**Who needs it**
- First-time pilots aged 14 and up who want a small camera drone for indoors and calm days outside.
- A brand that sells online only. Most returns of this kind are broken propellers, "won't hold still" and "flat in no time".

**What it does**
- Palm-sized quadcopter with a nose camera. Live video goes to a phone over Wi-Fi; it is flown with our 2.4 GHz handset.
- The view can be set anywhere from level to straight down before a flight, and stays there.
- Holds its place indoors when the sticks are released.
- Hovers for about 4 minutes (0.07 h) on a charge, and is back in the air within a minute of going flat, without tools.

**Limits**
- Ready to fly, no more than 165 × 145 × 60 mm, to suit our stock mailer.
- Under 100 g.
- Charges at 5 V from the USB Micro-B lead that we already pack. It must not be possible to fly it while it charges.
- Batteries travel by air and post: UN 38.3.

**Rough use**
- Bumping into a wall at walking pace must not bring the propellers into contact with it.
- A fall of 1 m onto a wooden floor should leave it able to fly.
- Customers change a broken propeller at home, without tools, and can tell which goes where.

**Looks**
- No screw heads seen from above.

**Price and making**
- 100,000 a year.
- It sells at about $45, so it may cost $14 at the factory gate, boxed and with its battery, without the handset.
- The maker is a plastics moulder with a hand-assembly line. Its moulds open in a straight line and have no slides. Assemblers have screwdrivers, small presses and a plastics welder.

# The design

## What the brief asks of the lift

The mass budget is 72 g. Walls at the moulder's practical minimum could bring it to 82 g, so I size the rotors for 82 g.

- Hover: 82 / 4 = 20.5 g a rotor.
- A 46 mm two-blade propeller should lift about 10 g at 20,000 rpm for 0.5 mN m. Lift and torque go with speed squared, so hovering takes 20,000 × √2.05 = 28,600 rpm and 1.0 mN m.
- Fall: 0.082 × 9.81 × 1 = 0.8 J.

## Choices that the price and the mailer settle

| Question | Options | Outcome |
|---|---|---|
| Motors | Brushless | Needs four three-phase drivers; a brushed motor needs one transistor. Loses on the $14 |
| | Coreless brushed, 7 mm | Scaled by cross-section from the 8 mm motor: 1.4 × (7/8)² = 1.07 mN m, next to nothing over the hover |
| | **Coreless brushed, 8 × 20 mm, direct drive** | 1.4 mN m rated, 1.7 at the current limit |
| Airframe | Folding arms | Four hinges and bare blades, to save room that the mailer already gives |
| | **Four fixed rings** | 148 × 130 mm, inside 165 × 145 |
| Flying again soon | Twice the cell, built in | 13 g more for perhaps 7 minutes, then about 4 hours on a 0.25 A charger |
| | **Slide-out pack** | A spare goes in within seconds |
| Camera angle | Small servo | Motor, gears and driver for an angle set once a flight |
| | **By hand, held by friction** | Two O-rings |

## Rings, body and rotors

The rotors stand 86 mm apart across and 64 mm along. Each ring's lip is 62 mm across. The duct walls leave 86 − 2 × 28.4 = 29 mm between them, and that sets the width of the body. The pack is 22.8 mm wide and fits low in it, with the flight board above.

The rings are bumpers. The blade tips run 8 mm inside the lip's outer edge. Most of the ring is 4.5 mm clear of them, which is too wide to add much lift, and the guards' sockets come within 2 mm.

| Per rotor | Need | Available |
|---|---|---|
| Hover torque | 1.0 mN m | 1.4 rated |
| Half-charged, 34,000 rpm | 0.5 × 1.7² = 1.45 mN m | 1.7 for short bursts |
| Lift at 34,000 rpm | 20.5 g | 10 × 1.7² = 29 g |
| Thrust bearing | 0.3 N | the motor's own bushes; the can bears on a shoulder in its pod |

So a half-charged pack lifts 1.4 times 82 g. Diagonal pairs turn the same way, which gives yaw from the torque difference.

Each motor is pressed up into six crush ribs, 7.8 mm across on an 8 mm can. A foot goes over its lower end and bears on the pod's rim, so a landing goes into the pod and not into the motor's end cap.

## Keeping propellers whole and changeable

A three-legged guard snaps into each lip. Its hooks catch 0.4 mm under the lip's sockets, on faces sloped 45°; pulled off by hand, it frees the propeller, which is only pressed on the shaft. Raised pips on the clockwise blades match pips beside their pods.

## Camera that stays where it is put

The barrel turns on two 4 mm stub axles. On each, an O-ring of 1.5 mm cord sits in a 1.2 mm gap, squeezed by 20%. Friction should be about 10 mN m, to be tested. The camera and barrel, about 4 g with their centre no more than 8 mm from the axle, ask for 0.3 mN m at most. A pin in a curved slot stops the travel at level and at 90° down.

## Pack, latch and charging

The pack runs on rails and stops against the frame. A barb on its lid catches a cross web by 1.05 mm. Pressing the tab in the tail frees it, and a lip underneath gives a fingernail a grip. The charging port looks down; with the pack home, the belly's floor covers it. The drone therefore can't fly while it charges.

Current at the limit is 4 × 3.2 + 0.4 = 13.2 A. The cell gives 30 × 0.45 = 13.5 A, and the keyed battery connector bears 15 A.

## Pieces for moulds without slides

| Piece | Count | Material | Process | What it asks of the shape |
|---|---|---|---|---|
| Duct frame | 1 | ABS | moulded | ducts, pods and rails all draw upright; 0.9 mm duct walls |
| Upper shell | 1 | ABS | moulded | steps in the parting lean 4° |
| Belly cover | 1 | PP | moulded | 0.8 mm floor, opening through the tail |
| Button panel | 1 | ABS | moulded | thin enough to bend as the button |
| Top guards | 4 | PP | moulded | hooks open to the mould from above |
| Motor feet | 4 | PP | moulded | slots reach the rim |
| Propellers | 2 + 2 | PA6 | moulded | 0.6 mm edges, which nylon fills |
| Barrel front, back | 1 + 1 | ABS | moulded | axles split at the seam |
| Cradle halves | 2 | ABS | moulded | drawn along the axle |
| Battery tray, lid | 2 + 2 | ABS | moulded, welded together | flat seam |
| Icon panel | 1 | PET film | die-cut | sits in a recess |
| Cell pad, barometer foam | 2 + 1 | foam | die-cut | flat |
| Flight and charge boards | 1 + 2 | FR4 | etched, placed, soldered | flight board has all parts on top |

At 100,000 a year moulding is the cheap way to all the shaped plastics, and dropping slides makes the tools cheaper.

Bought parts are the motors, two cells, both cameras, video module, connectors, switch, barometer, two O-rings and fourteen tapping screws. The assembly line doesn't solder, so the boards must come in with their leads on, and those of the packs with cell and socket too.

## Holding still, and stopping

A camera in the belly sees drift over the floor, and a barometer under foam sees height. The power button works the main switches through their own chip, so a press stops the motors even if the controller has hung. The rear deck itself is the button: behind its screws it bends 3.1° to close a 0.4 mm gap and 0.2 mm of switch travel.

## Leads

Each motor's pair turns up through a slot in the foot and pod, runs under one hollow spoke and plugs into the board. The nose camera's flat lead arches in the middle plane, so tilting only bends it the easy way. The battery plug floats in a fork, on leads with slack.

## Assembly and service

1. Press the motors and feet onto the frame. Screw on the flight board, plug in the motors and hang the battery plug in its fork.
2. Press on the belly with its camera, then fit the video module.
3. Close the barrel round the nose camera, add O-rings and cradle, and lower it into the nose.
4. Lower the shell, with button panel and icon film fitted. Drive six screws from below.
5. Press on the propellers, snap on the guards and slide in the welded pack. A second pack goes into the box.

A worn motor means taking off shell and belly, but no soldering.

## Check against the brief

- **Size:** met, 148 × 130 × 54 mm.
- **Under 100 g:** met by estimate, 72 g, or 82 g with the heavier walls.
- **4 minutes:** to be tested. An estimated 23 W is 6.2 A at 3.7 V, and 0.45 / 6.2 = 0.073 h, with the cell run right down. There is no reserve for hard flying, so a larger cell, with its weight and its room in the tray, must be worked out before release.
- **Back in the air within a minute:** met with both packs charged; the swap is one press and a pull. One pack alone would keep the drone down for at least 0.45 / 0.25 = 1.8 hours, so the box holds two, and the costing must count both.
- **No flying while charging, Micro-B lead:** met.
- **View from level to straight down:** met, 0 to 90°; holding it in flight is to be tested.
- **Holding its place, handset, video:** to be tested.
- **Wall bumps:** met for a wall, which the lip, or head-on the nose, meets at least 8 mm before the blades could. Whether a hard knock flexes a ring the 2 mm to a blade is to be tested.
- **1 m fall:** not met yet, and the target most at risk. A spoke yields at about 40 MPa × 3.0 mm³ / 21.6 mm = 5.6 N, so twelve hold 67 N, some 80 times the weight. Stopping a 1 m fall at that force takes 12 mm. The belly touches after 5 mm and must take the rest. Springing back only from 5.6 × 21.6³ / (3 × 2,300 × 5.4) = 1.5 mm, the spokes stay bent. In a level fall soft belly pads, clear of the belly's camera and vents, must touch before the feet do. A tilted fall lands on one foot, which holds only 3 × 5.6 = 17 N, so the feet need soft soles and the spokes more depth; whether the 60 − 54 = 6 mm left is enough for pads and soles is to be worked out.
- **Propeller change:** to be tested. It should need no tools. A flat catch could hold the guard at any pull, so the hooks' faces slope 45°. Bending one hook 0.43 mm aside takes about 3 × 1,300 × 0.062 × 0.43 / 3.3³ = 2.9 N. With a friction of 0.3 that asks for a pull of 2.9 × 1.3 / 0.7 = 5.4 N, so all three let go at some 16 N, which is an estimate. The propeller's grip on its shaft, a 0.97 mm bore on 1 mm, takes a second pull, not yet calculated; if that is too much for fingers, the bore must grow. Pips show which propeller goes where.
- **No screw heads from above:** met; six screws go in from below, and the other eight sit under the shell.
- **UN 38.3:** to be tested; the cell has a protection board and a closed case. Whether the post takes the second pack loose in the box is to be checked, as abroad it often wants batteries inside the device.
- **$14:** not costed. Brushed motors, the hand-set camera and moulds without slides serve it.

Risks I don't accept:
- The motors' current limit rests on firmware. The flight board needs a cut-off for a blocked motor that works without it, its trip current to be worked out.
- A finger can still reach a propeller, from above between the guard's legs and from below between the spokes. Bars too close for a finger would take lift from a flight time with 4% to spare, 0.073 against 0.07 h, so their spacing has to be settled together with the larger cell. Box and leaflet carry the warning, which doesn't close this: "Keep hands, hair and eyes away until the propellers stand still."

Trade-offs I accept:
- Brushes wear.
- The centre of mass should lie about 2.4 mm behind the middle, so the rear rotors carry 2.4 / 32 = 7.5% more than average.

Open points, not yet in the model that follows:
- Holding up its release: motor cut-off, belly pads, soft soles, deeper spokes, larger cell, closer bars above and below the propellers.

design.py (build123d, millimetres) builds the pieces and their assembly, and ends with product, the parts list, where each made piece names the folder of its shop programs. Its other words: bodies: what moves as one, the first standing still; joins: how the copies of a body hold; joints: a tree, each at 0 in the pose drawn; after: joints that move first; holds_by: the pair that keeps a setting, or hand, or load; stops: copies that meet at the end of a range; followers: pushed along until they touch; cables: drawn only; order: each copy with the way it comes from, and how far; show: about six seconds of the product at work; comes_out: pulls right out; limbs: a latch, tab or flap that bends as part of its piece; yearly: how many are made in a year; spec: the ratings, loads, sizes and flows of such a product; drives: what moves each axis; balances: it walks, flies, swims or balances. Part 1 of 2:

FILE: design.py
"""Palm-sized ducted camera quadcopter. The nose points to -y; the drone's left side is +x."""
import math
from functools import cache

from build123d import *


WALL, BELLY_WALL, END_WALL = 0.9, 0.8, 0.9
DRAFT = 0.7
SHUT_OFF = 4  # lean of the edges along which the halves of a mould shut on each other
GATE_ROOM = 0.5  # the gap in front of a face that carries a gate's vestige
SLIP = 0.2  # play of a moulded seat, across
CRUSH, CRUSH_HALF, CRUSH_ANGLES = 0.2, 0.4, range(30, 360, 60)  # what crush ribs give up across, their half width and places
PEG, PEG_FLATS, PEG_LENGTH = 1.5, 1.42, 2.8  # round pegs in hexagon sockets

# Rotors: side, end, hand (1 anticlockwise from above), angle of the blades
ROTOR_X, ROTOR_Y = 43, 32
ROTORS = {"front left": (1, -1, -1, -138), "front right": (-1, -1, 1, -47), "rear right": (-1, 1, -1, -136), "rear left": (1, 1, 1, -46)}

# Heights of the seams
BELLY_TOP, SPLIT, CHEEK_SEAM = 22.2, 28.8, 37

# Ducts; angles are those of the front left one
LIP_R, LIP_TOP, LIP_CROWN, LIP_EDGE, WAIST, WAIST_R = 31, 30.6, 29.4, 1.2, 55.6, 5
BORE_LOW, BORE_HIGH = 26.9, 27.5
LUG_R, LUG_D, LUG_LOW = 29.3, 3.4, 22.8
LUGS, OUTER_LEGS, INBOARD = (-136, -60, 34), (-60, 60), 180
SPOKES, CHANNEL = (-120, 0), 120
SPOKE, SPOKE_WIDTH = [(4.7, 17.8), (25, 20.8), (27.3, BELLY_TOP), (27.3, 23.8), (4.7, 21.4)], 1.4  # radius, height
CHANNEL_TOP, CHANNEL_RISE, CHANNEL_DEPTH = 21.6, 3.6, 3
CHANNEL_WIDTH, CHANNEL_CLIPS = 1.4, (11, 20)
PIP_D, PIP_HEIGHT, BLADE_PIP, SPOKE_PIP = 1.2, 0.25, 6.5, 7.8

# Motors (coreless 8 x 20, shaft 1.0 x 5), pods and feet
MOTOR_D, MOTOR_LENGTH, SHAFT_D, SHAFT_LENGTH, MOTOR_TOP = 8, 20, 1, 5, 23.6
MOTOR_LOW = MOTOR_TOP - MOTOR_LENGTH
POD_D, POD_LOW, POD_TOP, POD_HOLE, POD_PARTING = 10.5, 14.5, 24.5, 4.8, 20.5
POD_WINDOW, POD_SILL, POD_RIB = 2.8, 21.7, 5.9
FOOT_D, FOOT_SOLE, FOOT_SLOT, FOOT_SILL, LEAD_SILL = 9.8, 6, 2.2, 3.6, 1.2

# Body, across: y, crown height, crease (x, z), shoulder (x, z), half width at the split
BODY = [
    (-68, 51.9, 11.5, 50.9, 14.2, 47.4, 14.8),
    (-54, 53.4, 11.5, 52.2, 14.2, 48.4, 14.8),
    (-40, 53.7, 11.7, 52.1, 14.1, 46.6, 14.6),
    (-26, 53.1, 11.8, 51.2, 14.3, 42.6, 14.8),
    (-12, 51.6, 11.9, 49.6, 15.1, 39.2, 16.2),
    (2, 49.2, 11.8, 47.2, 15.4, 37.4, 16.6),
    (16, 45.9, 11.6, 44.2, 14.8, 36.2, 15.7),
    (30, 42.6, 11.2, 41.1, 14.0, 34.4, 14.6),
    (44, 39.2, 10.7, 37.9, 14.0, 32.8, 14.6),
    (58, 35.5, 10.2, 34.4, 14.0, 31.2, 14.7),
]
CREASE_BLEND, SHOULDER_BLEND = 1.1, 1.9
# Body, from the side: y, z, blend; its edges are bevelled from x = BEVEL_X outward
BELLY_LOW, TAIL = 5, 56.5
UPPER_SIDE = ((-65.55, 15, 0), (TAIL + 1.1, 15, 0), (54, 58, 0), (-25, 58, 0), (-64.9, 52.2, 8.5))
LOWER_SIDE = ((-65.7, 39, 0), (-63, 27.4, 4.5), (-48, 25.8, 1.5), (-35, 13.6, 3), (-20, BELLY_LOW, 4), (52.5, BELLY_LOW, 2.5), (TAIL - 0.3, 12, 2), (TAIL + 0.3, 46, 0), (-65.7, 46, 0))
BEVEL_X, BEVEL_SLOPE, HULL_HALF = 11.5, 0.85, 14.55
# Fillets between body and ducts: y, top (x, z), knee x, toe x
SADDLE = [(0, 14.3, 39.8, 18.4, 32), (5.4, 14.2, 39.4, 18.1, 29), (10.8, 14.1, 38.2, 17.3, 22.6), (16.2, 14.1, 36, 16.2, 18.3), (21.6, 14.0, 33.6, 15.1, 15.6), (27, 13.7, 32, 14.0, 14.3)]
GUSSET_Y = 52.4
NOSE_GUSSET = [(-GUSSET_Y, 14.2, 36, 15.6, 21.4), (-46, 14.1, 35, 15.3, 17.6), (-39.6, 13.9, 33, 14.3, 14.6)]
TAIL_GUSSET = [(39.6, 13.7, 31.6, 14.1, 14.4), (46, 13.6, 32.2, 15.2, 17), (GUSSET_Y - 0.6, 13.3, 32.6, 15.8, 20.6)]
GROOVE_Y, GROOVE_WIDTH, GROOVE_DEPTH = -0.3, 0.45, 0.25

# Icon panel and rear deck
ICON, ICON_AT, ICON_SLOPE, ICON_FILM, ICON_RIM, ICON_CORNER = (11.2, 17.6), (0, -23, 53.2), -5.5, 0.25, 1, 0.8
DECK_FRONT, DECK_REAR, DECK_HALF, DECK_GAP = 16, 53.9, (9.6, 8.05), 0.2
DECK_END = DECK_REAR - GATE_ROOM  # the panel is gated at its rear edge
DECK_SCREWS, DECK_SEAT, DECK_ROOT, DECK_HINGE_Z = [(x, 18.6) for x in (-5.5, 5.5)], 40.4, 21.5, 43.4
PLUNGER_GAP, DECK_PRESS, DECK_STOP, DECK_PAD, DECK_PAD_Y = 0.4, 3.1, 1.4, 3.4, (43.7, 48.3)
POWER_Y, POWER_D = 32.5, 5.6
TAB_HALF, TAB_FRONT, TAB_REAR, TAB_TOP, TAB_SLOPE = 3.2, 49, 55, 37, -15

# Camera
PIVOT = (0, -52.5, 39.7)
NOTCH_HALF, NOTCH_REAR = 10.5, -44
BARREL_R, BARREL_HALF, BARREL_WALL, BARREL_EDGE, BARREL_HEEL, TILT = 11.5, 9.15, 1.1, 1.9, 32, 90
COLLAR_D, COLLAR_FACE, SEAT_MOUTH = 16.8, 12, 9.6
BEZEL_D, BEZEL_FACE, BEZEL_CUP, APERTURE = 16, 14, 7.6, 4.8
LENS_D, GLASS_D, LENS_FRONT, LENS_LENGTH, SENSOR, SENSOR_DEPTH = 7, 5.6, 12.4, 6, 8.5, 3  # M7 camera module
AXLE_D, AXLE_END, AXLE_PLAY, STOP_R, STOP_D = 4, 12.4, 0.2, 7.4, 3
BARREL_PEGS = [(-6.8, 7), (6.8, -7)]
FLEX, FLEX_THICK, FLEX_NOTCH, FLEX_SILL = 6.6, 0.2, 7.6, -7.2  # the camera's 21-way flat lead, and the barrel's notch for it
CRADLE_IN, LINING, KEY, KEY_END, LEAD_IN = 9.4, 1, 8.4, 12.5, 0.3
ORING_CORD, GLAND_D, GLAND_DEPTH = 1.5, 6.4, 2.1  # an O-ring 4 x 1.5 on each axle, squeezed radially by 20%
CRADLE_OUT = CRADLE_IN + LINING

# Propeller: radius, leading edge (y, z), trailing edge (y, z), thickness; heights from the motor's face
BLADE = [(2.6, 1.5, 6.9, -1.8, 4.8, 1), (6.5, 2.1, 6.9, -4.1, 3.9, 0.95), (10.5, 2.5, 6.8, -5.6, 3.5, 0.9), (15, 2.5, 6.5, -4.3, 4.3, 0.85),
         (19.5, 2.2, 6.3, -2.6, 5.0, 0.8), (22, 1.7, 6.1, -1.6, 5.3, 0.75), (23, 0.8, 5.9, -0.7, 5.55, 0.7)]
BLADE_EDGE, CAMBER = 0.6, 0.08
HUB_D, HUB_LOW, HUB_TOP, NECK_D, NECK_LOW, PROP_BORE = 6.6, 3, 8.4, 2.8, 1.2, 0.97

# Top guard: the upper edge of a leg as radius, height
RING_R, RING_WIDTH, RING_TOP, RING_DEPTH = 10.7, 1.35, 42, 1.9
LEG = [(10.1, 41.7), (19, 38.3), (27, 32.3), (29.4, 30.6)]
LEG_DEPTH, LEG_WIDTH, FORK_R, FORK_WIDTH, PRONG = 1.8, 1.35, 18.4, 5.3, 1
GUARD_SEAT, INBOARD_END = 29.7, 27.8
# Each foot stands in an eye of the duct's lip: two posts fill the eye, and a hook between them snaps under its inner bar
EYE, EYE_WALL, EYE_PLAY, POST_LOW = (26.05, 27.3), 1, 0.07, 27.2
HOOK_WIDTH, HOOK_THICK, HOOK_ROOT, HOOK_LOW, TOE = 1.5, 0.75, 31.6, 27.3, 0.5

SCREW_D, PILOT, CLEAR, BOSS_D, POST_D, LONG_SCREW, SHORT_SCREW = 1.4, 1.1, 1.6, 3.2, 2.9, 5, 4
NOSE_SEAT = 25.3
NOSE_POSTS = [(x, -49.3) for x in (-17.4, 17.4)]
WEB_POSTS, TAIL_POSTS = [(x, 0) for x in (20.5, -20.5)], [(x, 49) for x in (17.2, -17.2)]
BELLY_POSTS = WEB_POSTS + TAIL_POSTS
POSTS = [(at, NOSE_SEAT) for at in NOSE_POSTS] + [(at, BELLY_TOP) for at in BELLY_POSTS]
BULKHEAD_Y, VIDEO_Y, BOARD_WEBS, LATCH_Y, TIE_X = -43.1, -24, (0, 35), 46.6, 37
BELLY_PEGS = [(x, VIDEO_Y) for x in (-15.2, 15.2)]
VENTS, VENT = [(x, y) for x in (-6, -2, 2, 6) for y in (11, 33)], (2, 19)
FLOW_Y, FLOW_LENS, FLOW_BASE = -14.5, 5, 7

# Boards
BOARD_Z, BOARD_THICK, BOARD_HALF, BOARD_ENDS, BOARD_CORNER = 29.5, 0.8, 12, (-14.5, 38), 1.5
BOARD_TOP = BOARD_Z + BOARD_THICK
BOARD_HOLES = [(x, y) for y in BOARD_WEBS for x in (-9.3, 9.3)]
VIDEO_HALF, VIDEO_ENDS, VIDEO_HOLES = 11.5, (-35.5, -16.5), [(x, VIDEO_Y) for x in (-9.3, 9.3)]
NOSE_SOCKET_Y, FLOW_SOCKET_Y, LINK_PADS, FLOW_FLEX = -33.5, -19.5, (-7.6, -18.5), 4  # on top of the video module
MOTOR_SOCKET, LINK_SOCKET, BAROMETER_AT = (8.2, 6.1), (0, 12.2), (-7.6, 27.6)
SUPPLY_HOLES, AERIAL_AT = [(x, -12.6) for x in (-2.3, 2.3)], (4.8, 35.8)
MOTOR_PITCH, MOTOR_PLUG_END = 1.5, 4.2  # Pico-Lock
SOCKET_PITCH, SOCKET_HEIGHT, SWITCH_HEIGHT, SWITCH_TRAVEL = 1.2, 1.4, 1.6, 0.2

# Battery pack
PACK_HALF, PACK_FRONT, PACK_REAR, PACK_LOW, PACK_TOP, PACK_PLAY = 11.4, -3, 56.4, 9.2, 22, 0.2
PACK_SEAM, PACK_FLOOR, PACK_STOP = PACK_TOP - WALL, PACK_LOW + WALL, PACK_FRONT - 0.05
PACK_ROUND = WALL / 2  # inside, between the tray's floor and walls
CELL, CELL_FRONT = (20, 40, 8), 6  # swollen by a tenth, it still clears the pressed latch
TONGUE_ROOT, TONGUE_HALF, TONGUE_THICK, TONGUE_PAD = 33, 8, 1.6, 7
BARB, LATCH_PLAY, LATCH_PRESS, LATCH_STOP = 1.25, 0.35, 5.8, 18  # about 5 N on the tab free the barb
CELL_PAD, BAROMETER_FOAM, PAD_CORNER = (14, 12, 4), (5, 5, 3), 1
RAIL_X, RAIL_TOP, WEB_RELIEF = 6, 24.6, 1  # the frame's rails above the pack
TRACK_HALF, TRACK_PLAY, RUNNER_DEPTH, NAIL = 9.45, 0.15, 1, 2.5  # the pack's runners go between the belly's rails; NAIL is the notch under its lip
CONTACT, CONTACT_Z, CONTACT_PITCH, CONTACT_PIN, BAY_WALL = (7, 4), 17, 3, 1.2, -4.9  # two-pole battery connector
CONTACT_CORNER, CONTACT_KEY, CONTACT_FLANGE, PLUG_FRONT, SOCKET_REAR = 1.2, (1.2, 0.9), 0.8, -7.5, 2
CHARGER, CHARGER_CORNER, CHARGER_Y, CHARGER_LEADS = (20.4, 7.8), 0.5, 52.2, [(7.4, 2.4), (7.4, 6)]  # the charge board stands across the pack's tail
USB_PORT, USB_HEIGHT = (8.4, 3.4), 2.5  # opening for its USB Micro-B receptacle


# ---------------------------------------------------------------- helpers

def polar(r, angle):
    return r * math.cos(math.radians(angle)), r * math.sin(math.radians(angle))


def slope(angle):
    return math.tan(math.radians(angle))


def box(x, y, z):
    """A block between two values on each axis."""
    x, y, z = sorted(x), sorted(y), sorted(z)
    return Solid.make_box(x[1] - x[0], y[1] - y[0], z[1] - z[0], Plane((x[0], y[0], z[0])))


def around(middle, size):
    return middle - size / 2, middle + size / 2


def rib(x, y, root, tip, draft=DRAFT, lead=0.0):
    """An upright block that has the sizes x and y at its tip, and grows toward its root; lead chamfers the tip."""
    more, way = abs(tip - root) * slope(draft), math.copysign(1, tip - root)
    base = Plane((sum(x) / 2, sum(y) / 2, root), (1, 0, 0), (0, 0, way))
    face = Face.make_rect(abs(x[1] - x[0]) + 2 * more, abs(y[1] - y[0]) + 2 * more, base)
    block = Solid.extrude_taper(face, (0, 0, tip - root), draft)
    return block.chamfer(lead, None, [e for e in block.edges() if abs(e.center().Z - tip) < 1e-3]) if lead else block


def prism(points, plane, span):
    """A polygon in a plane, drawn out between two distances from it."""
    face = Face(Wire.make_polygon([plane.offset(span[0]).from_local_coords(Vector(p)) for p in points]))
    return Solid.extrude(face, plane.z_dir * (span[1] - span[0]))


def notch(half, floor, mouth, y, corner=0.0, flare=0.6):
    """A drafted notch through a wall that stands across the body; its mouth is flared, and corner fills the corners of its floor."""
    way = math.copysign(1, mouth - floor)
    wide = half + abs(mouth - floor) * slope(DRAFT)
    left = [*([(half - corner, floor)] if corner else []), (half, floor + way * corner), (wide, mouth - way * flare), (wide + flare + 0.1, mouth + way * 0.1)]
    return prism([*left, *((-x, z) for x, z in reversed(left))], Plane.XZ, (-y[0], -y[1]))


def post(at, d, root, tip, draft=DRAFT, lead=0.0):
    """An upright round that is d across at its tip, and grows toward its root; lead chamfers the tip."""
    way, r = math.copysign(1, tip - root), d / 2
    end = [(r, tip - way * lead), (r - lead, tip)] if lead else [(r, tip)]
    return turned([(0, root), (r + abs(tip - root) * slope(draft), root), *end, (0, tip)]).translate((*at, 0))


def bore(at, d, mouth, floor, lead=0.2):
    """An upright hole with a lead-in at its mouth."""
    way, r = math.copysign(1, floor - mouth), d / 2
    return turned([(0, mouth), (r + lead, mouth), (r, mouth + way * lead), (r, floor), (0, floor)]).translate((*at, 0))


def peg_socket(at, mouth, floor, lead=0.2):
    """A hexagon hole: a peg crushes its flats, so it grips without splitting the boss."""
    corners = lambda flats, z: Wire.make_polygon([(*polar(flats / math.sqrt(3), a), z) for a in range(0, 360, 60)])
    throat = mouth + math.copysign(lead, floor - mouth)
    return Solid.make_loft([corners(PEG_FLATS + 2 * lead, mouth), corners(PEG_FLATS, throat), corners(PEG_FLATS, floor)], ruled=True).translate((*at, 0))


def crush_ribs(d, mouth, floor):
    """Six pointed ribs in a seat, with a ramp at its mouth; a round that is d across flattens their tips."""
    tip, root, lean = (d - CRUSH) / 2, (d + SLIP) / 2 + 0.15, abs(floor - mouth) * slope(DRAFT) / 2
    section = lambda r, half, z: Wire.make_polygon([(r, -0.05, z), (root, -half, z), (root, half, z), (r, 0.05, z)])
    steps = [(root - 0.05, CRUSH_HALF - 0.2, mouth), (tip + lean, CRUSH_HALF - lean, mouth + math.copysign(0.7, floor - mouth)), (tip - lean, CRUSH_HALF + lean, floor)]
    return spun(Solid.make_loft([section(*step) for step in steps], ruled=True), *CRUSH_ANGLES)


def level(x, half, z):
    """A level rectangle between two values of x."""
    return Wire.make_polygon([(x[0], -half, z), (x[1], -half, z), (x[1], half, z), (x[0], half, z)])


def turned(points):
    """The solid that an outline of (radius, height) sweeps about z."""
    return Solid.revolve(Face(Wire.make_polygon([(r, 0, z) for r, z in points])), 360, Axis.Z)


def inset(points, depth):
    """An anticlockwise polygon with every side moved inward."""
    out = []
    for k, here in enumerate(map(Vector, points)):
        a, b = (here - Vector(points[k - 1])).normalized(), (Vector(points[(k + 1) % len(points)]) - here).normalized()
        out.append(here + Vector(-a.Y - b.Y, a.X + b.X) * (depth / (1 + a.dot(b))))
    return out


def blended(points, blends, plane):
    """A polygon with blended corners; a blend of None takes all that its neighbours leave."""
    points, edges, ends = [plane.from_local_coords(Vector(p)) for p in points], [], []
    for k, here in enumerate(points):
        before, after = points[k - 1] - here, points[(k + 1) % len(points)] - here
        blend = before.length - blends[k - 1] if blends[k] is None else blends[k]
        ends.append((here + before.normalized() * blend, here + after.normalized() * blend))
    for k, (start, end) in enumerate(ends):
        if (start - ends[k - 1][1]).length > 1e-6:
            edges.append(Edge.make_line(ends[k - 1][1], start))
        if (end - start).length > 1e-6:
            edges.append(Edge.make_bezier(start, points[k], end))
    return Wire(edges)


def eased(rows, steps=3):
    """More rows between evenly spaced ones, on curves that never overshoot them."""
    rates = [[b - a for a, b in zip(*pair)] for pair in zip(rows, rows[1:])]
    slopes = [rates[0], *([2 * p * q / (p + q) if p * q > 0 else 0 for p, q in zip(*pair)] for pair in zip(rates, rates[1:])), rates[-1]]
    cubic = lambda t, a, b, p, q: (1 - t) ** 2 * ((1 + 2 * t) * a + t * p) + t * t * ((3 - 2 * t) * b + (t - 1) * q)
    return [[cubic(i / steps, *v) for v in zip(rows[k], rows[k + 1], slopes[k], slopes[k + 1])] for k in range(len(rates)) for i in range(steps)] + [rows[-1]]


def across(y):
    """The plane across the body at y, with x and z as its axes."""
    return Plane((0, y, 0), (1, 0, 0), (0, -1, 0))


def both(*shapes):
    return [*shapes, *(s.mirror(Plane.YZ) for s in shapes)]


def each_duct(*shapes):
    """Shapes drawn about the front left rotor's axis, at all four ducts."""
    front = both(*(s.translate((ROTOR_X, -ROTOR_Y, 0)) for s in shapes))
    return front + [s.mirror(Plane.XZ) for s in front]


def spun(shape, *angles):
    return [shape.rotate(Axis.Z, a) for a in angles]


# ---------------------------------------------------------------- the skin; depth is measured inward from it

@cache
def spine(depth=0.0):
    sections = []
    for y, crown, crease_x, crease_z, shoulder_x, shoulder_z, half in eased(BODY):
        foot = (half + (half - shoulder_x) * (SPLIT - BELLY_TOP) / (shoulder_z - SPLIT), BELLY_TOP - depth)
        left = [foot, (shoulder_x, shoulder_z), (crease_x, crease_z)]
        outline = inset([*left, (0, 2 * crown - crease_z), *((-x, z) for x, z in reversed(left))], depth)
        blends = [0, SHOULDER_BLEND - depth / 2, CREASE_BLEND - depth / 2]
        sections.append(blended(outline, [*blends, None, *reversed(blends)], across(y)))
    return Solid.make_loft(sections)


def side_outline(side, depth, x):
    blends = [max(b - depth / 2, b / 3) for *_, b in side]
    return blended(inset([p[:2] for p in side], depth), blends, Plane.YZ.offset(x))


@cache
def side_block(side, depth=0.0, reach=3.6):
    """The body as seen from the side, with bevelled edges."""
    x = BEVEL_X - 0.85 * depth  # the wall is a little thicker in the bevels
    low = depth + reach * BEVEL_SLOPE
    steps = [(low, -20), (low, -x - reach), (depth, -x), (depth, x), (low, x + reach), (low, 20)]
    return Solid.make_loft([side_outline(side, *s) for s in steps], ruled=True)


@cache
def canopy(depth=0.0):
    return spine(depth) & side_block(UPPER_SIDE, depth)


@cache
def hull(depth=0.0):
    """The body below the seams."""
    low = HULL_HALF - depth - CHEEK_SEAM * slope(DRAFT)
    return rib((-low, low), (-70, 70), CHEEK_SEAM + depth, 0) & side_block(LOWER_SIDE, depth)


def fillet_body(rows, depth):
    """A concave fillet from the left flank down to the duct lips."""
    sections = []
    for y, top_x, top_z, knee, toe in rows:
        low = LIP_TOP - 0.2 - depth
        a, b, c = (top_x - depth, y, top_z - depth / 3), (knee - depth, y, low), (toe - depth / 2, y, low)
        corners = [c, (c[0], y, SPLIT - 1), (11, y, SPLIT - 1), (11, y, a[2] - 1.2), a]
        sections.append(Wire([Edge.make_bezier(a, b, c), *(Edge.make_line(p, q) for p, q in zip(corners, corners[1:]))]))
    return Solid.make_loft(sections)


@cache
def saddles(depth=0.0):
    rows = SADDLE if not depth else SADDLE[:-1]
    return both(fillet_body([(-y, *rest) for y, *rest in reversed(rows[1:])] + rows, depth))


def web_room(depth):
    """The hollow under the saddles and the webs between the ducts."""
    with BuildPart() as room:
        add(box((-WAIST + 2, WAIST - 2), (-19, 19), (SPLIT - 2, LIP_TOP - depth)))
        add(saddles(depth * 1.1))
        add(each_duct(post((0, 0), 2 * (LIP_CROWN + depth - WALL / 2), 45, 20)), mode=Mode.SUBTRACT)
    return room.part


def deck_plan(grow):
    """The outline of the rear deck, as an upright prism."""
    with BuildPart() as prism:
        with BuildSketch(Plane.XY.offset(SPLIT + 20)) as plan:
            left = [(DECK_HALF[0] + grow, DECK_FRONT - grow), (DECK_HALF[1] + grow, DECK_REAR + grow)]
            Polygon(*left, *((-x, y) for x, y in reversed(left)), align=None)
            fillet(plan.vertices().group_by(Axis.Y)[0], 1.5 + grow)
        extrude(amount=-17, taper=DRAFT)
    return prism.part


def tab_plan(grow, low, high, draft=DRAFT):
    """The battery's tab as an upright post with round corners."""
    with BuildPart() as tab:
        add(rib((-TAB_HALF - grow, TAB_HALF + grow), (TAB_FRONT - grow, TAB_REAR + grow), low, high, draft))
        fillet([e for e in tab.edges() if e.length > abs(high - low) - 0.1 and e.center().Y < TAB_FRONT + 2 and abs(e.tangent_at().Z) > 0.9], max(1 + grow, 0.3))
    return tab.part


ICON_PLACE = Location(ICON_AT, (ICON_SLOPE, 0, 0))


def camera_notch():
    return rib((-NOTCH_HALF + 0.08, NOTCH_HALF - 0.08), (-70, NOTCH_REAR - 0.08), BELLY_TOP - 5, 60, 0.5)


def cheek_end(z):
    """Where the lower cheeks end at height z; their seam with the shell leans forward."""
    return -GUSSET_Y - (z - SPLIT) * slope(SHUT_OFF)


# ---------------------------------------------------------------- airframe

def duct_lips():
    with BuildPart() as lips:
        with BuildSketch(Plane.XY.offset(SPLIT)) as plan:
            with GridLocations(2 * ROTOR_X, 2 * ROTOR_Y, 2, 2):
                Circle(LIP_R)
            Rectangle(2 * WAIST, 2 * ROTOR_Y)
            fillet([v for v in plan.vertices() if abs(abs(v.X) - WAIST) < 0.01], WAIST_R)
        extrude(amount=LIP_TOP - SPLIT)
        fillet([e for e in lips.edges().group_by(Axis.Z)[-1] if e.geom_type == GeomType.CIRCLE or abs(e.center().X) > ROTOR_X], LIP_EDGE)
        with BuildPart(mode=Mode.PRIVATE) as bell:
            with BuildSketch(Plane.XZ):
                with BuildLine():
                    Polyline((LIP_CROWN, LIP_TOP), (LIP_CROWN, LIP_TOP + 1), (0, LIP_TOP + 1), (0, SPLIT), (BORE_HIGH, SPLIT))
                    RadiusArc((BORE_HIGH, SPLIT), (LIP_CROWN, LIP_TOP), 2.4)
                make_face()
            revolve(axis=Axis.Z)
        add(each_duct(bell.part), mode=Mode.SUBTRACT)
    return lips.part


def guard_seats():
    """Recesses in a duct's lip for the guard's three feet."""
    wide = around(0, FORK_WIDTH + 0.3)
    outer, inboard = box((BORE_LOW - 1, LEG[-1][0] + 0.15), wide, (GUARD_SEAT, 35)), box((BORE_LOW - 1, INBOARD_END + GATE_ROOM), wide, (GUARD_SEAT, 35))
    return [*spun(outer, *OUTER_LEGS), *spun(inboard, INBOARD)]


def guard_eyes():
    """The three eyes on the inside of a duct's lip."""
    with BuildPart() as eye:
        with BuildSketch(Plane.XY.offset(SPLIT)) as plan:
            with Locations((EYE[0] - EYE_WALL, 0)):
                Rectangle(INBOARD_END + GATE_ROOM - SLIP - EYE[0] + EYE_WALL, FORK_WIDTH + SLIP + 2 * EYE_WALL, align=(Align.MIN, Align.CENTER))
            fillet(plan.vertices().group_by(Axis.X)[0], EYE_WALL)
            with Locations((sum(EYE) / 2, 0)):
                Rectangle(EYE[1] - EYE[0], FORK_WIDTH + SLIP, mode=Mode.SUBTRACT)
        extrude(amount=GUARD_SEAT - SPLIT)
    return spun(eye.part, *OUTER_LEGS, INBOARD)


@cache
def make_upper_shell():
    with BuildPart() as shell:
        add(canopy())
        # the line across the roof
        add(box((-20, 20), around(GROOVE_Y, GROOVE_WIDTH), (CHEEK_SEAM - 0.5, 60)) - spine(GROOVE_DEPTH), mode=Mode.SUBTRACT)
        add(duct_lips())
        add(saddles())
        add(both(fillet_body(NOSE_GUSSET, 0), fillet_body(TAIL_GUSSET, 0)))
        # raised pad for the icon panel
        with BuildSketch(Plane(ICON_PLACE).offset(-1.6)):
            RectangleRounded(ICON[0] + 2 * ICON_RIM + 1.4, ICON[1] + 2 * ICON_RIM + 1.4, 2.2)
        extrude(amount=1.6 + ICON_FILM, taper=30)
        with BuildSketch(Plane(ICON_PLACE)):
            RectangleRounded(ICON[0] + 0.2, ICON[1] + 0.2, ICON_CORNER + 0.1)
        extrude(amount=1, mode=Mode.SUBTRACT)
        # hollow, and open below
        add(canopy(WALL), mode=Mode.SUBTRACT)
        add(web_room(WALL), mode=Mode.SUBTRACT)
        cheeks = [(-80, SPLIT), (cheek_end(SPLIT), SPLIT), (cheek_end(CHEEK_SEAM), CHEEK_SEAM), (-80, CHEEK_SEAM)]
        add([box((-80, 80), (-80, 80), (0, SPLIT)), prism(cheeks, Plane.YZ, (-15.5, 15.5))], mode=Mode.SUBTRACT)
        add(camera_notch(), mode=Mode.SUBTRACT)
        # ribs that keep the cradle's keys in their forks
        add([r & spine(WALL / 2) for r in both(rib((NOTCH_HALF + 0.4, 16), around(PIVOT[1], WALL), 55, PIVOT[2] + KEY / 2 + SLIP))])
        # the rear deck's opening, and the bridge that carries the deck
        add(rib(around(0, 2 * (DECK_HALF[0] + WALL)), (DECK_FRONT - 1.1, DECK_ROOT - 0.2), 50, DECK_SEAT - WALL) & spine(WALL / 2))
        add(deck_plan(DECK_GAP) - box((-20, 20), (0, DECK_ROOT + 0.5), (0, DECK_SEAT)), mode=Mode.SUBTRACT)
        add([post(at, CLEAR, DECK_SEAT, DECK_SEAT - WALL, 0) for at in DECK_SCREWS], mode=Mode.SUBTRACT)
        add(rib(around(0, 2 * TAB_HALF + 0.7), (TAB_FRONT, 60), BELLY_TOP, 40), mode=Mode.SUBTRACT)
        # screw posts
        add([post(at, POST_D, SPLIT + 0.5, seat + WALL, lead=0.2) for at, seat in POSTS])
        add([post(at, POST_D + 0.15, CHEEK_SEAM, SPLIT + 0.5) & saddle for at, saddle in zip(WEB_POSTS, saddles(WALL / 2))])
        add([bore(at, PILOT, seat + WALL, seat + SHORT_SCREW + 0.6) for at, seat in POSTS], mode=Mode.SUBTRACT)
        add(each_duct(*(post(polar(LUG_R, a), PEG, SPLIT + 0.1, SPLIT - PEG_LENGTH, 0, 0.3) for a in LUGS)))
        add(each_duct(*guard_seats()), mode=Mode.SUBTRACT)
        add(each_duct(*guard_eyes()))
    return shell.part


def channel_height(r):
    """The top of the channel spoke at radius r."""
    return CHANNEL_TOP + CHANNEL_RISE * (r - POD_D / 2) / (BORE_LOW - POD_D / 2)


def channel_bar(width, top, low, start=POD_D / 2 - 0.6, end=BORE_LOW + 0.4, draft=0):
    """A bar along x that rises with the channel spoke; top and low are measured down from its upper face."""
    upper, lower = width / 2, width / 2 + (low - top) * slope(draft)
    outline = [(start, y, channel_height(start) - drop) for y, drop in ((-lower, low), (lower, low), (upper, top), (-upper, top))]
    return Solid.extrude(Face(Wire.make_polygon(outline)), (end - start, 0, channel_height(end) - channel_height(start)))


@cache
def duct():
    """The front left duct about its own axis, with spokes and motor pod."""
    seat, pod = (MOTOR_D + SLIP) / 2, POD_D / 2
    with BuildPart() as part:
        add(turned([(BORE_LOW, BELLY_TOP), (BORE_LOW + WALL, BELLY_TOP), (BORE_HIGH + WALL, SPLIT), (BORE_HIGH, SPLIT)]))
        for angle in LUGS:
            with BuildPart(mode=Mode.PRIVATE) as lug:
                add(post(polar(LUG_R, angle), LUG_D - 0.2, SPLIT, LUG_LOW, 1))
                fillet(lug.edges().sort_by(Axis.Z)[0], 1.2)
            add(lug.part)
        add(turned([(seat + 0.2, POD_LOW), (pod - 0.1, POD_LOW), (pod, POD_PARTING), (pod - 0.1, POD_TOP - 1), (pod - 0.9, POD_TOP), (POD_HOLE / 2, POD_TOP),
                    (POD_HOLE / 2 + 0.05, MOTOR_TOP), (seat - 0.05, MOTOR_TOP), (seat + 0.06, POD_LOW + 0.3)]))
        add(crush_ribs(MOTOR_D, POD_LOW + 1, POD_SILL))
        add(spun(rib((pod - 0.5, POD_RIB - 0.1), around(0, WALL), POD_PARTING, POD_LOW + 0.4), *range(30, 360, 60)))
        add(spun(rib((pod - 0.5, POD_RIB - 0.1), around(0, WALL), POD_PARTING, POD_PARTING + 0.7, 5.6), *range(30, 360, 60)))
        with BuildPart(mode=Mode.PRIVATE) as blade:
            with BuildSketch(Plane.XZ):
                Polygon(*SPOKE, align=None)
            extrude(amount=SPOKE_WIDTH / 2, both=True)
        add(spun(blade.part, *SPOKES))
        add(spun(channel_bar(CHANNEL_WIDTH + 2 * WALL + 0.1, 0, CHANNEL_DEPTH), CHANNEL))
        add(spun(box((POD_HOLE / 2 + 0.9, pod + 1), around(0, POD_WINDOW), (POD_SILL, POD_TOP + 1)), *SPOKES, CHANNEL), mode=Mode.SUBTRACT)
        # the leads' way: up the pod, along the channel and under the duct's wall
        add(spun(channel_bar(CHANNEL_WIDTH, WALL, 4, seat - 0.5, BORE_HIGH + 1.5, 1.5), CHANNEL), mode=Mode.SUBTRACT)
        add(spun(rib((seat - 0.5, pod + 1), around(0, CHANNEL_WIDTH), POD_LOW - 1, CHANNEL_TOP - CHANNEL_DEPTH - 0.3), CHANNEL), mode=Mode.SUBTRACT)
        for r in CHANNEL_CLIPS:  # two nibs keep the leads in; they are moulded through a window
            add(spun(channel_bar(CHANNEL_WIDTH + 0.1, -1, CHANNEL_DEPTH + 1, r - 1, r + 1), CHANNEL), mode=Mode.SUBTRACT)
            nibs = channel_bar(CHANNEL_WIDTH + WALL, CHANNEL_DEPTH - 0.55, CHANNEL_DEPTH, r - 0.8, r + 0.8) - box((0, LIP_R), around(0, CHANNEL_WIDTH - 0.5), (0, SPLIT))
            add(spun(nibs, CHANNEL))
    return part.part


def web(y, half, low=BELLY_TOP):
    return rib((-half, half), around(y, WALL), SPLIT, low)


def ring_x(y):
    """Half the body's width at y, to the middle of the duct walls."""
    return ROTOR_X - math.sqrt((BORE_HIGH + WALL / 2) ** 2 - (abs(y) - ROTOR_Y) ** 2)


def rail():
    """The left rail above the pack. Ahead of it, it deepens into the pack's stop and a brace for the plug's fork."""
    low, pad = CONTACT_Z - CONTACT[1] / 2 - LEAD_IN, DECK_PAD_Y
    side = [(VIDEO_Y, SPLIT), (VIDEO_Y, RAIL_TOP + 1), (BAY_WALL - 8, RAIL_TOP - 1), (BAY_WALL - 1, low), (PACK_STOP - 0.07, low), (PACK_STOP, BELLY_TOP),
            (TAIL - 0.6, BELLY_TOP), (TAIL - 0.6, SPLIT), (pad[0], SPLIT), (pad[0], SPLIT - WALL), (pad[0] - 1, RAIL_TOP), (BOARD_WEBS[0] + 2, RAIL_TOP), (BOARD_WEBS[0], SPLIT)]
    blade = rib(around(RAIL_X, WALL), (VIDEO_Y, TAIL), SPLIT, low, 0.5) & prism(side, Plane.YZ, (0, PACK_HALF))
    return blade + box(around(RAIL_X, DECK_PAD), pad, (SPLIT - WALL, SPLIT))  # the rear deck's post lands on this pad


def plug_fork():
    """The wall that the bay plug's flanges straddle; the plug floats in its notch."""
    low = CONTACT_Z - CONTACT[1] / 2 - LEAD_IN
    wall = rib((-RAIL_X, RAIL_X), around(BAY_WALL, LINING), SPLIT, low, 0.5, 0.25)
    return wall - notch(CONTACT[0] / 2 + PACK_PLAY, CONTACT_Z + CONTACT[1] / 2 + PACK_PLAY, low, around(BAY_WALL, 3), CONTACT_CORNER)


@cache
def make_duct_frame():
    with BuildPart() as frame:
        # lower cheeks, with a fork for each key of the cradle
        add(hull() & box((-20, 20), (-80, BULKHEAD_Y), (BELLY_TOP, CHEEK_SEAM)))
        add(hull(WALL) & box((-20, 20), (-80, BULKHEAD_Y), (0, 50)), mode=Mode.SUBTRACT)
        behind = [(cheek_end(SPLIT), SPLIT), (0, SPLIT), (0, 50), (cheek_end(50), 50)]
        add([prism(behind, Plane.YZ, (-20, 20)), box(around(0, 2 * NOTCH_HALF), (-80, BULKHEAD_Y), (0, 50))], mode=Mode.SUBTRACT)
        prong_top = PIVOT[2] + 2.6
        fork = rib((NOTCH_HALF + 0.15, NOTCH_HALF + 0.15 + LINING), around(PIVOT[1], KEY + 5.6), BELLY_TOP, prong_top, 0.5, LEAD_IN) & side_block(LOWER_SIDE, WALL / 2)
        add(both(fork - notch((KEY + SLIP) / 2, PIVOT[2] - KEY / 2, prong_top, (-20, 20)).rotate(Axis.Z, 90).translate((0, PIVOT[1], 0))))
        # cross webs; the pack passes under them on its rails, and only the latch's web comes down to it
        add([web(y, ring_x(y) + 0.5) for y in (VIDEO_Y, BOARD_WEBS[1], LATCH_Y)])
        with BuildSketch(Plane.YZ):  # the bulkhead leans back
            (front, back), lean = around(BULKHEAD_Y, LINING), 0.15
            Polygon((front, BELLY_TOP), (back, BELLY_TOP), (back + lean, SPLIT), (front + lean, SPLIT), align=None)
        extrude(amount=ring_x(BULKHEAD_Y) + 0.7, both=True)
        add(web(BOARD_WEBS[0], TIE_X))
        add(both(rib(around(TIE_X, WALL), (-4.9, 4.9), SPLIT, BELLY_TOP)))
        span, below = PACK_HALF + 0.5, BELLY_TOP - 1
        add(rib((-span, span), (VIDEO_Y - 2, BOARD_WEBS[1] + 2), below, RAIL_TOP - 0.5), mode=Mode.SUBTRACT)
        add(both(box((RAIL_X, span), around(LATCH_Y, 2), (below, BELLY_TOP + WEB_RELIEF))), mode=Mode.SUBTRACT)
        # tail wall, open in the middle for the battery's tab
        with BuildSketch(Plane.XY.offset(SPLIT)):
            corner = TAIL - (HULL_HALF - BEVEL_X) * BEVEL_SLOPE
            Polygon((TAB_HALF + 0.5, TAIL), (TAB_HALF + 0.5, TAIL - 1.1), (BEVEL_X - 0.4, TAIL - 1.1), (HULL_HALF - 1.1, corner - 0.5), (HULL_HALF - 1.1, LATCH_Y),
                    (HULL_HALF, LATCH_Y), (HULL_HALF, corner), (BEVEL_X, TAIL), align=None)
            mirror(about=Plane.YZ)
        extrude(amount=BELLY_TOP - SPLIT, taper=DRAFT)
        add(both(rail()))
        add(plug_fork())
        add(prism([(TAIL - 0.7, BELLY_TOP), (TAIL + 1, BELLY_TOP), (TAIL + 1, BELLY_TOP + 1.3)], Plane.YZ, (-span, span)), mode=Mode.SUBTRACT)  # lead-in for the pack
        # cups for the shell's posts
        add(both(rib((NOTCH_HALF + 0.7, 23), (-GUSSET_Y + 0.1, -46.6), SPLIT, NOSE_SEAT)))
        add(both(rib((HULL_HALF - 0.6, 22), (LATCH_Y - 0.3, GUSSET_Y - 0.8), SPLIT, BELLY_TOP)))
        add([post(at, BOSS_D + 2 * WALL, SPLIT, BELLY_TOP) for at in WEB_POSTS])
        add(both(rib((NOTCH_HALF + 1.7, NOSE_POSTS[1][0] - POST_D / 2 - 1.1), around(NOSE_POSTS[1][1], 3.4), SPLIT, NOSE_SEAT + WALL)), mode=Mode.SUBTRACT)
        # bosses for the boards and for the pegs that hold the belly until its screws are in
        for at in BOARD_HOLES + VIDEO_HOLES:
            add([post(at, BOSS_D - 0.1, SPLIT, BOARD_TOP - SHORT_SCREW - 1.3), post(at, BOSS_D - 0.1, SPLIT, BOARD_Z, 3.8)])
        add([post(at, PEG + SLIP + 2 * WALL, SPLIT, BELLY_TOP) for at in BELLY_PEGS])
        add(each_duct(turned([(0, BELLY_TOP - 1), (BORE_LOW + 0.3, BELLY_TOP - 1), (BORE_HIGH + 0.4, SPLIT), (0, SPLIT)])), mode=Mode.SUBTRACT)
        add(each_duct(duct()))
        add(each_duct(*(peg_socket(polar(LUG_R, a), SPLIT, SPLIT - PEG_LENGTH - 0.6) for a in LUGS)), mode=Mode.SUBTRACT)
        pip = post(polar(SPOKE_PIP, CHANNEL), PIP_D, channel_height(SPOKE_PIP) - WALL / 2, channel_height(SPOKE_PIP) + PIP_HEIGHT, 10)
        add(spun(pip.translate((ROTOR_X, -ROTOR_Y, 0)), 0, 180))
        add([bore(at, PILOT, BOARD_Z, BOARD_TOP - SHORT_SCREW - 0.6) for at in BOARD_HOLES + VIDEO_HOLES], mode=Mode.SUBTRACT)
        add([peg_socket(at, BELLY_TOP, BELLY_TOP + PEG_LENGTH + 0.6) for at in BELLY_PEGS], mode=Mode.SUBTRACT)
        add([post(at, POST_D + 0.2, SPLIT + 1, seat + WALL) for at, seat in POSTS], mode=Mode.SUBTRACT)
        add([post(at, CLEAR, seat - 1, SPLIT, 0) for at, seat in POSTS], mode=Mode.SUBTRACT)
    return frame.part


def bay_opening():
    """The pack's way through the tail, and the notch under its lip."""
    bay, sill = PACK_HALF + PACK_PLAY, PACK_LOW - 0.05
    return [rib((-bay, bay), (50, 60), BELLY_TOP + 1, sill), rib(around(0, 2 * TRACK_HALF - 0.06), (50, 60), PACK_LOW, sill - NAIL)]


@cache
def make_belly_cover():
    floor, sill = BELLY_LOW + BELLY_WALL, PACK_LOW - 0.05
    with BuildPart() as belly:
        add(hull() & box((-20, 20), (BULKHEAD_Y - LINING / 2, 80), (0, BELLY_TOP)))
        # flange: wings under the leads, and ears for the tail screws
        with BuildSketch(Plane.XY.offset(BELLY_TOP)):
            Rectangle(2 * TIE_X + WALL, 2 * ROTOR_Y)
            with Locations((0, (BULKHEAD_Y + LATCH_Y) / 2)):
                Rectangle(2 * ring_x(LATCH_Y), LATCH_Y - BULKHEAD_Y)
            with Locations(*TAIL_POSTS):
                Circle(BOSS_D / 2 + WALL + 0.4)
            with GridLocations(2 * ROTOR_X, 2 * ROTOR_Y, 2, 2):
                Circle(BORE_LOW + 0.3, mode=Mode.SUBTRACT)
        extrude(amount=-BELLY_WALL)
        add([hull(BELLY_WALL) & box((-20, 20), (FLOW_Y, LATCH_Y), (0, SPLIT)), hull(END_WALL)], mode=Mode.SUBTRACT)  # chin and tail are thicker
        # two rails carry the pack and guide its runners; a post keeps the bay plug in its fork
        add([r & hull(BELLY_WALL / 2) for r in both(rib((TRACK_HALF, TRACK_HALF + BELLY_WALL), (PACK_FRONT, 60), BELLY_LOW, sill))])
        add(rib(around(0, CONTACT[0] - 3), around(BAY_WALL, LINING), floor - 0.1, CONTACT_Z - CONTACT[1] / 2 - 0.05))
        add(bay_opening(), mode=Mode.SUBTRACT)
        # flow camera: sleeve, and a fence that clocks it
        add(post((0, FLOW_Y), FLOW_LENS + SLIP + 2 * WALL, floor - 0.1, floor + 2.4))
        add(both(rib((FLOW_BASE / 2 + 0.15, FLOW_BASE / 2 + 0.15 + WALL), around(FLOW_Y, 3), floor - 0.1, floor + 4), rib((FLOW_LENS / 2 + 0.5, FLOW_BASE / 2 + 0.5), around(FLOW_Y, 3), floor - 0.1, floor + 2.4)))
        add(bore((0, FLOW_Y), FLOW_LENS + SLIP, floor + 2.4, BELLY_LOW - 1), mode=Mode.SUBTRACT)
        add([r.translate((0, FLOW_Y, 0)) for r in crush_ribs(FLOW_LENS, floor + 2.2, BELLY_LOW + 0.4)])
        with BuildSketch(Plane.XY.offset(BELLY_LOW)):
            with Locations(*VENTS):
                SlotOverall(VENT[1], VENT[0], rotation=90)
        extrude(amount=BELLY_WALL, mode=Mode.SUBTRACT)
        add([post(at, PEG, BELLY_TOP - 0.1, BELLY_TOP + PEG_LENGTH, 0, 0.3) for at in BELLY_PEGS])
        add([post(at, CLEAR, BELLY_TOP - BELLY_WALL, BELLY_TOP, 0) for at in BELLY_POSTS], mode=Mode.SUBTRACT)
    return belly.part

@cache
def make_button_panel():
    with BuildPart() as panel:
        add((spine() & deck_plan(0)) - spine(WALL))
        add(tab_plan(0.4, SPLIT, 40, 0.1), mode=Mode.SUBTRACT)
        add(box((-20, 20), (DECK_END, TAIL), (SPLIT, 50)), mode=Mode.SUBTRACT)
        # the power symbol is moulded in; a pad under it keeps the wall's thickness
        add((post((0, POWER_Y), POWER_D + 2 * WALL, 48, CHEEK_SEAM) & spine(WALL / 2)) - spine(WALL + GROOVE_DEPTH))
        with BuildSketch(Plane.XY.offset(SPLIT)) as symbol:
            with Locations((0, POWER_Y)):
                Circle(POWER_D / 2)
                Circle(POWER_D / 2 - 0.6, mode=Mode.SUBTRACT)
            with Locations((0, POWER_Y - POWER_D / 2 + 0.9)):
                Rectangle(2.4, 3, mode=Mode.SUBTRACT)
                SlotOverall(3, 0.6, rotation=90)
        add(extrude(symbol.sketch, 20, mode=Mode.PRIVATE) - spine(GROOVE_DEPTH), mode=Mode.SUBTRACT)
        # plunger, screw bosses, and two posts that land on the frame's pads as the switch bottoms
        add(post((0, POWER_Y), 1.8, 48, BOARD_TOP + SWITCH_HEIGHT + PLUNGER_GAP) & spine(WALL / 2))
        add([p & spine(WALL / 2) for p in both(post((RAIL_X, LATCH_Y - 0.2), 1.6, 42, SPLIT + DECK_STOP))])
        for at in DECK_SCREWS:
            add(post(at, BOSS_D - 0.2, 48, DECK_SEAT) & spine(WALL / 2))
            add(bore(at, PILOT, DECK_SEAT, DECK_SEAT - WALL + SHORT_SCREW + 0.4), mode=Mode.SUBTRACT)
    return panel.part


def make_icon_panel():
    with BuildPart() as film:
        with BuildSketch():
            RectangleRounded(*ICON, ICON_CORNER)
        extrude(amount=ICON_FILM)
    return film.part


def guard_leg(end):
    """A forked leg along x. Its prongs rest on the lip and end in the posts; the hook hangs from a bar between them."""
    inner, outer, catch, slot = EYE[0] + EYE_PLAY, EYE[1] - EYE_PLAY, SPLIT - SLIP / 2 + EYE_PLAY, FORK_WIDTH - 2 * PRONG
    back, knee, half = inner + HOOK_THICK, HOOK_ROOT - 0.5, HOOK_WIDTH / 2
    with BuildPart() as leg:
        with BuildSketch(Plane.XY.offset(GUARD_SEAT)) as plan:
            with Locations(((FORK_R + end) / 2, 0)):
                Rectangle(end - FORK_R, FORK_WIDTH)
            fillet(plan.vertices().group_by(Axis.X)[0], 1.9)
            with Locations((FORK_R + PRONG, 0)):
                RectangleRounded(end, slot, 0.9, align=(Align.MIN, Align.CENTER), mode=Mode.SUBTRACT)
            with Locations(((LEG[0][0] + FORK_R + 0.5) / 2, 0)):
                Rectangle(FORK_R + 0.5 - LEG[0][0], LEG_WIDTH)
        extrude(amount=RING_TOP - GUARD_SEAT)
        add(box((inner, back), around(0, slot), (HOOK_ROOT, RING_TOP)))
        with BuildSketch(Plane.XZ):
            Polygon(*((r, z - LEG_DEPTH) for r, z in LEG[:2]), (inner, knee), (inner, GUARD_SEAT), (LEG[-1][0], GUARD_SEAT), *reversed(LEG), align=None)
        extrude(amount=FORK_WIDTH, both=True, mode=Mode.INTERSECT)
        # posts with pointed ends, and the hook with its ramp; the hook widens toward its root
        steps = [(0, GUARD_SEAT), (0.02, POST_LOW + 0.8), (0.25, POST_LOW)]
        peg = Solid.make_loft([level((inner + less, outer - less), PRONG / 2 - less, z) for less, z in steps], ruled=True)
        add([peg.translate((0, y, 0)) for y in around(0, FORK_WIDTH - PRONG)])
        add(Solid.make_loft([level((inner, back), half + (HOOK_ROOT - catch) * slope(SHUT_OFF), HOOK_ROOT), level((inner, back - 0.03), half - 0.03, catch)], ruled=True))
        # the toe's upper face slopes 45 degrees, so that a pull by hand frees it
        toe = [((inner, back - 0.03), half - 0.03, catch), ((inner - TOE, back - 0.04), half - 0.04, catch - TOE),
               ((inner - TOE, back - 0.05), half - 0.05, catch - TOE - 0.1), ((inner, back - 0.2), half - 0.1, HOOK_LOW)]
        add(Solid.make_loft([level(*step) for step in toe], ruled=True))
    return leg.part


@cache
def make_top_guard():
    with BuildPart() as guard:
        with BuildSketch(Plane.XZ):
            with Locations((RING_R - RING_WIDTH / 2, RING_TOP - RING_DEPTH / 2)):
                RectangleRounded(RING_WIDTH, RING_DEPTH, 0.35)
        revolve(axis=Axis.Z)
        add(spun(guard_leg(LEG[-1][0]), *OUTER_LEGS))
        add(spun(guard_leg(INBOARD_END), INBOARD))
    return guard.part


def lead_slot(reach=FOOT_D, grow=0.0):
    """One of the foot's slots goes deeper, for the leads to turn in."""
    return box((1.5, reach), around(0, CHANNEL_WIDTH + 2 * grow), (LEAD_SILL - grow, MOTOR_LOW + 1)).rotate(Axis.Z, CHANNEL)


@cache
def make_motor_foot():
    seat, r, sole = (MOTOR_D + SLIP) / 2, FOOT_D / 2, FOOT_SOLE / 2
    with BuildPart() as foot:
        add(turned([(0, 0), (sole - 0.4, 0), (sole, 0.4), (sole + 0.1, 1.4), (r - 0.6, 2.2), (r - 0.15, 3.2), (r, POD_LOW), (seat + 0.15, POD_LOW), (seat + 0.05, POD_LOW - 0.3),
                    (seat - 0.07, MOTOR_LOW - 0.2), (sole - 0.7, 2.1), (sole - 0.9, WALL), (0, WALL)]))
        add(crush_ribs(MOTOR_D, POD_LOW - 4, MOTOR_LOW - 0.5))
        add(spun(rib((sole + 0.3, r + 1), around(0, FOOT_SLOT), POD_LOW + 1, FOOT_SILL), *SPOKES, CHANNEL), mode=Mode.SUBTRACT)
        add(lead_slot(), mode=Mode.SUBTRACT)
    return foot.part


# ---------------------------------------------------------------- propellers and motors

def blade_camber(r, lead_y, lead_z, trail_y, trail_z):
    """The three control points of a section's middle line."""
    return (r, lead_y, lead_z), (r, 0.6 * lead_y + 0.4 * trail_y, 0.6 * lead_z + 0.4 * trail_z + CAMBER * (lead_y - trail_y)), (r, trail_y, trail_z)


def blade_section(*row):
    """A cambered section with a land at each edge."""
    lifts = (BLADE_EDGE / 2, row[5] - BLADE_EDGE / 2, BLADE_EDGE / 2)
    upper, lower = ([(r, y, z + way * lift) for (r, y, z), lift in zip(blade_camber(*row[:5]), lifts)] for way in (1, -1))
    return Wire([Edge.make_bezier(*upper), Edge.make_line(upper[2], lower[2]), Edge.make_bezier(*reversed(lower)), Edge.make_line(lower[0], upper[0])])


@cache
def make_propeller_ccw():
    r = HUB_D / 2
    with BuildPart() as propeller:
        add(turned([(0, HUB_LOW), (r - 0.5, HUB_LOW), (r, HUB_LOW + 0.5), (r, HUB_TOP - 1.1), (r - 0.3, HUB_TOP - 0.4), (r - 1, HUB_TOP), (0, HUB_TOP)]))
        add(spun(Solid.make_loft([blade_section(*row) for row in BLADE]), 0, 180))
        add(post((0, 0), HUB_D - 2 * WALL - 0.15, HUB_LOW, HUB_TOP - 1.4), mode=Mode.SUBTRACT)  # cored from below
        add(post((0, 0), NECK_D - 0.3, HUB_TOP - 1, NECK_LOW))
        add(bore((0, 0), PROP_BORE, NECK_LOW, SHAFT_LENGTH), mode=Mode.SUBTRACT)  # blind: its floor seats on the shaft's tip
        add(turned([(0, HUB_TOP), (0.95, HUB_TOP), (0.8, HUB_TOP - 0.8), (0.55, HUB_TOP - 0.8), (0.5, SHAFT_LENGTH + 1.2), (0, SHAFT_LENGTH + 1.2)]), mode=Mode.SUBTRACT)
    return propeller.part


def make_propeller_cw():
    with BuildPart() as propeller:
        add(mirror(make_propeller_ccw(), Plane.XZ, mode=Mode.PRIVATE))
        row = next(row for row in BLADE if row[0] == BLADE_PIP)
        r, y, z = Edge.make_bezier(*blade_camber(*row[:5])).position_at(0.25)
        add(spun(post((r, -y), PIP_D - 0.2, z, z + row[5] / 2 + PIP_HEIGHT, 10), 0, 180))
    return propeller.part


def make_motor():
    """Can and end cap; the face that the shaft leaves is z = 0."""
    r = MOTOR_D / 2
    with BuildPart() as can:
        add(turned([(0, -MOTOR_LENGTH), (r - 0.1, -MOTOR_LENGTH), (r, -MOTOR_LENGTH + 0.1), (r, -0.3), (r - 0.3, 0), (1.5, 0), (1.3, 0.5), (0, 0.5)]))
        add(post((0, 0), SHAFT_D + 0.04, 1, 2 - MOTOR_LENGTH, 0), mode=Mode.SUBTRACT)
    return can.part


def make_motor_shaft():
    with BuildPart() as shaft:
        add(post((0, 0), SHAFT_D, 2.05 - MOTOR_LENGTH, SHAFT_LENGTH, 0, 0.1))
    return shaft.part


# ---------------------------------------------------------------- camera; its pieces are drawn about the pivot

def toward_lens(shape):
    """Turns what is drawn along z to point forward."""
    return shape.rotate(Axis.X, 90)


@cache
def barrel_half(way, depth=0.0):
    """The front (-1) or back (1) of the barrel; the back has a square shoulder on top."""
    r, half = BARREL_R - depth, BARREL_HALF - depth
    with BuildPart() as part:
        with BuildSketch(Plane.YZ):
            with BuildLine():
                if way < 0:
                    ThreePointArc((0, r), (-r, 0), (0, -r))
                else:
                    heel = polar(r, BARREL_HEEL)
                    ThreePointArc((0, -r), (r, 0), heel)
                    FilletPolyline(heel, (heel[0] - slope(BARREL_HEEL) * (r - 0.15 - heel[1]), r - 0.15), (0, r), radius=3 - depth)
                Line((0, r), (0, -r))
            make_face()
        extrude(amount=half + 1, both=True)
        with BuildSketch():
            lean = 2 * r * slope(DRAFT)
            Polygon((half, 0), (half - lean, way * 2 * r), (lean - half, way * 2 * r), (-half, 0), align=None)
        extrude(amount=r + 1, both=True, mode=Mode.INTERSECT)
        sides = [f for f in part.faces() if abs(f.normal_at().X) > 0.99]
        fillet([e for f in sides for e in f.edges() if abs(e.center().Y) > 0.01], BARREL_EDGE - depth)
    return part.part


def half_pins(way):
    """Half of each axle and stop pin; the seam runs through them."""
    axle, stop = post((0, 0), AXLE_D, BARREL_HALF - 0.5, AXLE_END, 0, 0.3), post((-STOP_R, 0), STOP_D, BARREL_HALF - 0.5, CRADLE_OUT - 0.1, 0)
    return [s & box((-20, 20), (0, way * 20), (-20, 20)) for s in both(axle.rotate(Axis.Y, 90), stop.rotate(Axis.Y, 90))]


@cache
def make_barrel_front():
    """The stepped lens bezel is moulded with it."""
    r, cup, face, seat, inside = BEZEL_D / 2, BEZEL_CUP / 2, BEZEL_FACE, (LENS_D + SLIP) / 2, BEZEL_FACE - 1.4
    with BuildPart() as front:
        add(barrel_half(-1))
        add(toward_lens(post((0, 0), COLLAR_D - 0.3, 6, COLLAR_FACE, 1.4, 0.4)))
        add(toward_lens(turned([(0, COLLAR_FACE - 1), (r, COLLAR_FACE - 1), (r - 0.05, face - 0.3), (r - 0.3, face), (r - 0.8, face), (r - 1, face - 0.25),
                                (cup + 0.2, face - 0.25), (cup, face - 0.55), (0, face - 0.65)])))
        add(barrel_half(-1, BARREL_WALL), mode=Mode.SUBTRACT)
        add([toward_lens(post((0, 0), COLLAR_D - 2 * WALL - 0.5, 4, COLLAR_FACE - 1.4, 1.4)), toward_lens(post((0, 0), BEZEL_D - 2 * BARREL_WALL - 0.1, 4, inside, 1))], mode=Mode.SUBTRACT)
        # the camera's seat
        add(toward_lens(turned([(seat + 0.2, SEAT_MOUTH), (seat + LINING, SEAT_MOUTH), (seat + LINING + 0.05, inside), (APERTURE / 2, inside), (APERTURE / 2, LENS_FRONT),
                                (seat, LENS_FRONT), (seat, SEAT_MOUTH + 0.3)])))
        add([toward_lens(s) for s in crush_ribs(LENS_D, SEAT_MOUTH + 0.3, LENS_FRONT + 0.1)])
        add(toward_lens(turned([(0, LENS_FRONT), (APERTURE / 2, LENS_FRONT), (APERTURE / 2 + 0.15, face), (0, face)])), mode=Mode.SUBTRACT)
        add(half_pins(-1))
        for at in BARREL_PEGS:
            add(toward_lens(post(at, PEG + 2 * BARREL_WALL, BARREL_R, 0)) & barrel_half(-1, WALL / 2))
            add(toward_lens(peg_socket(at, 0, PEG_LENGTH + 0.6)), mode=Mode.SUBTRACT)
    return front.part


@cache
def make_barrel_back():
    with BuildPart() as back:
        add(barrel_half(1))
        add(barrel_half(1, BARREL_WALL), mode=Mode.SUBTRACT)
        add(half_pins(1))
        for at in BARREL_PEGS:
            add(toward_lens(post(at, PEG + 2 * BARREL_WALL, -BARREL_R, 0)) & barrel_half(1, WALL / 2))
            add(toward_lens(post(at, PEG, 0, PEG_LENGTH, 0, 0.3)))
        # one rib backs the camera and one keeps it level; its flat lead leaves below them, by a notch that is open to the seam
        add(toward_lens(rib(around(0, 5), around((SENSOR + SLIP + BARREL_WALL) / 2 + 0.05, BARREL_WALL), -BARREL_R, LENS_FRONT - LENS_LENGTH - 1.5, 0.5)) & barrel_half(1, WALL / 2).fuse(barrel_half(-1, WALL / 2)))
        add(toward_lens(rib(around(0, 3), around(0.5, BARREL_WALL), -BARREL_R + WALL / 2, LENS_FRONT - LENS_LENGTH - SENSOR_DEPTH - SLIP, 0.5)))
        add(toward_lens(rib(around(0, FLEX_NOTCH), (-BARREL_R - 1, FLEX_SILL), 1, -BARREL_R)), mode=Mode.SUBTRACT)
    return back.part


def make_nose_camera():
    """Drawn along z, from the pivot forward."""
    base = LENS_FRONT - LENS_LENGTH
    with BuildPart() as camera:
        add(box(around(0, SENSOR), around(0, SENSOR), (base - SENSOR_DEPTH, base)))
        add(post((0, 0), LENS_D, base, LENS_FRONT, 0, 0.2))
        add(post((0, 0), GLASS_D, LENS_FRONT, LENS_FRONT - 0.8, 0), mode=Mode.SUBTRACT)
    return camera.part
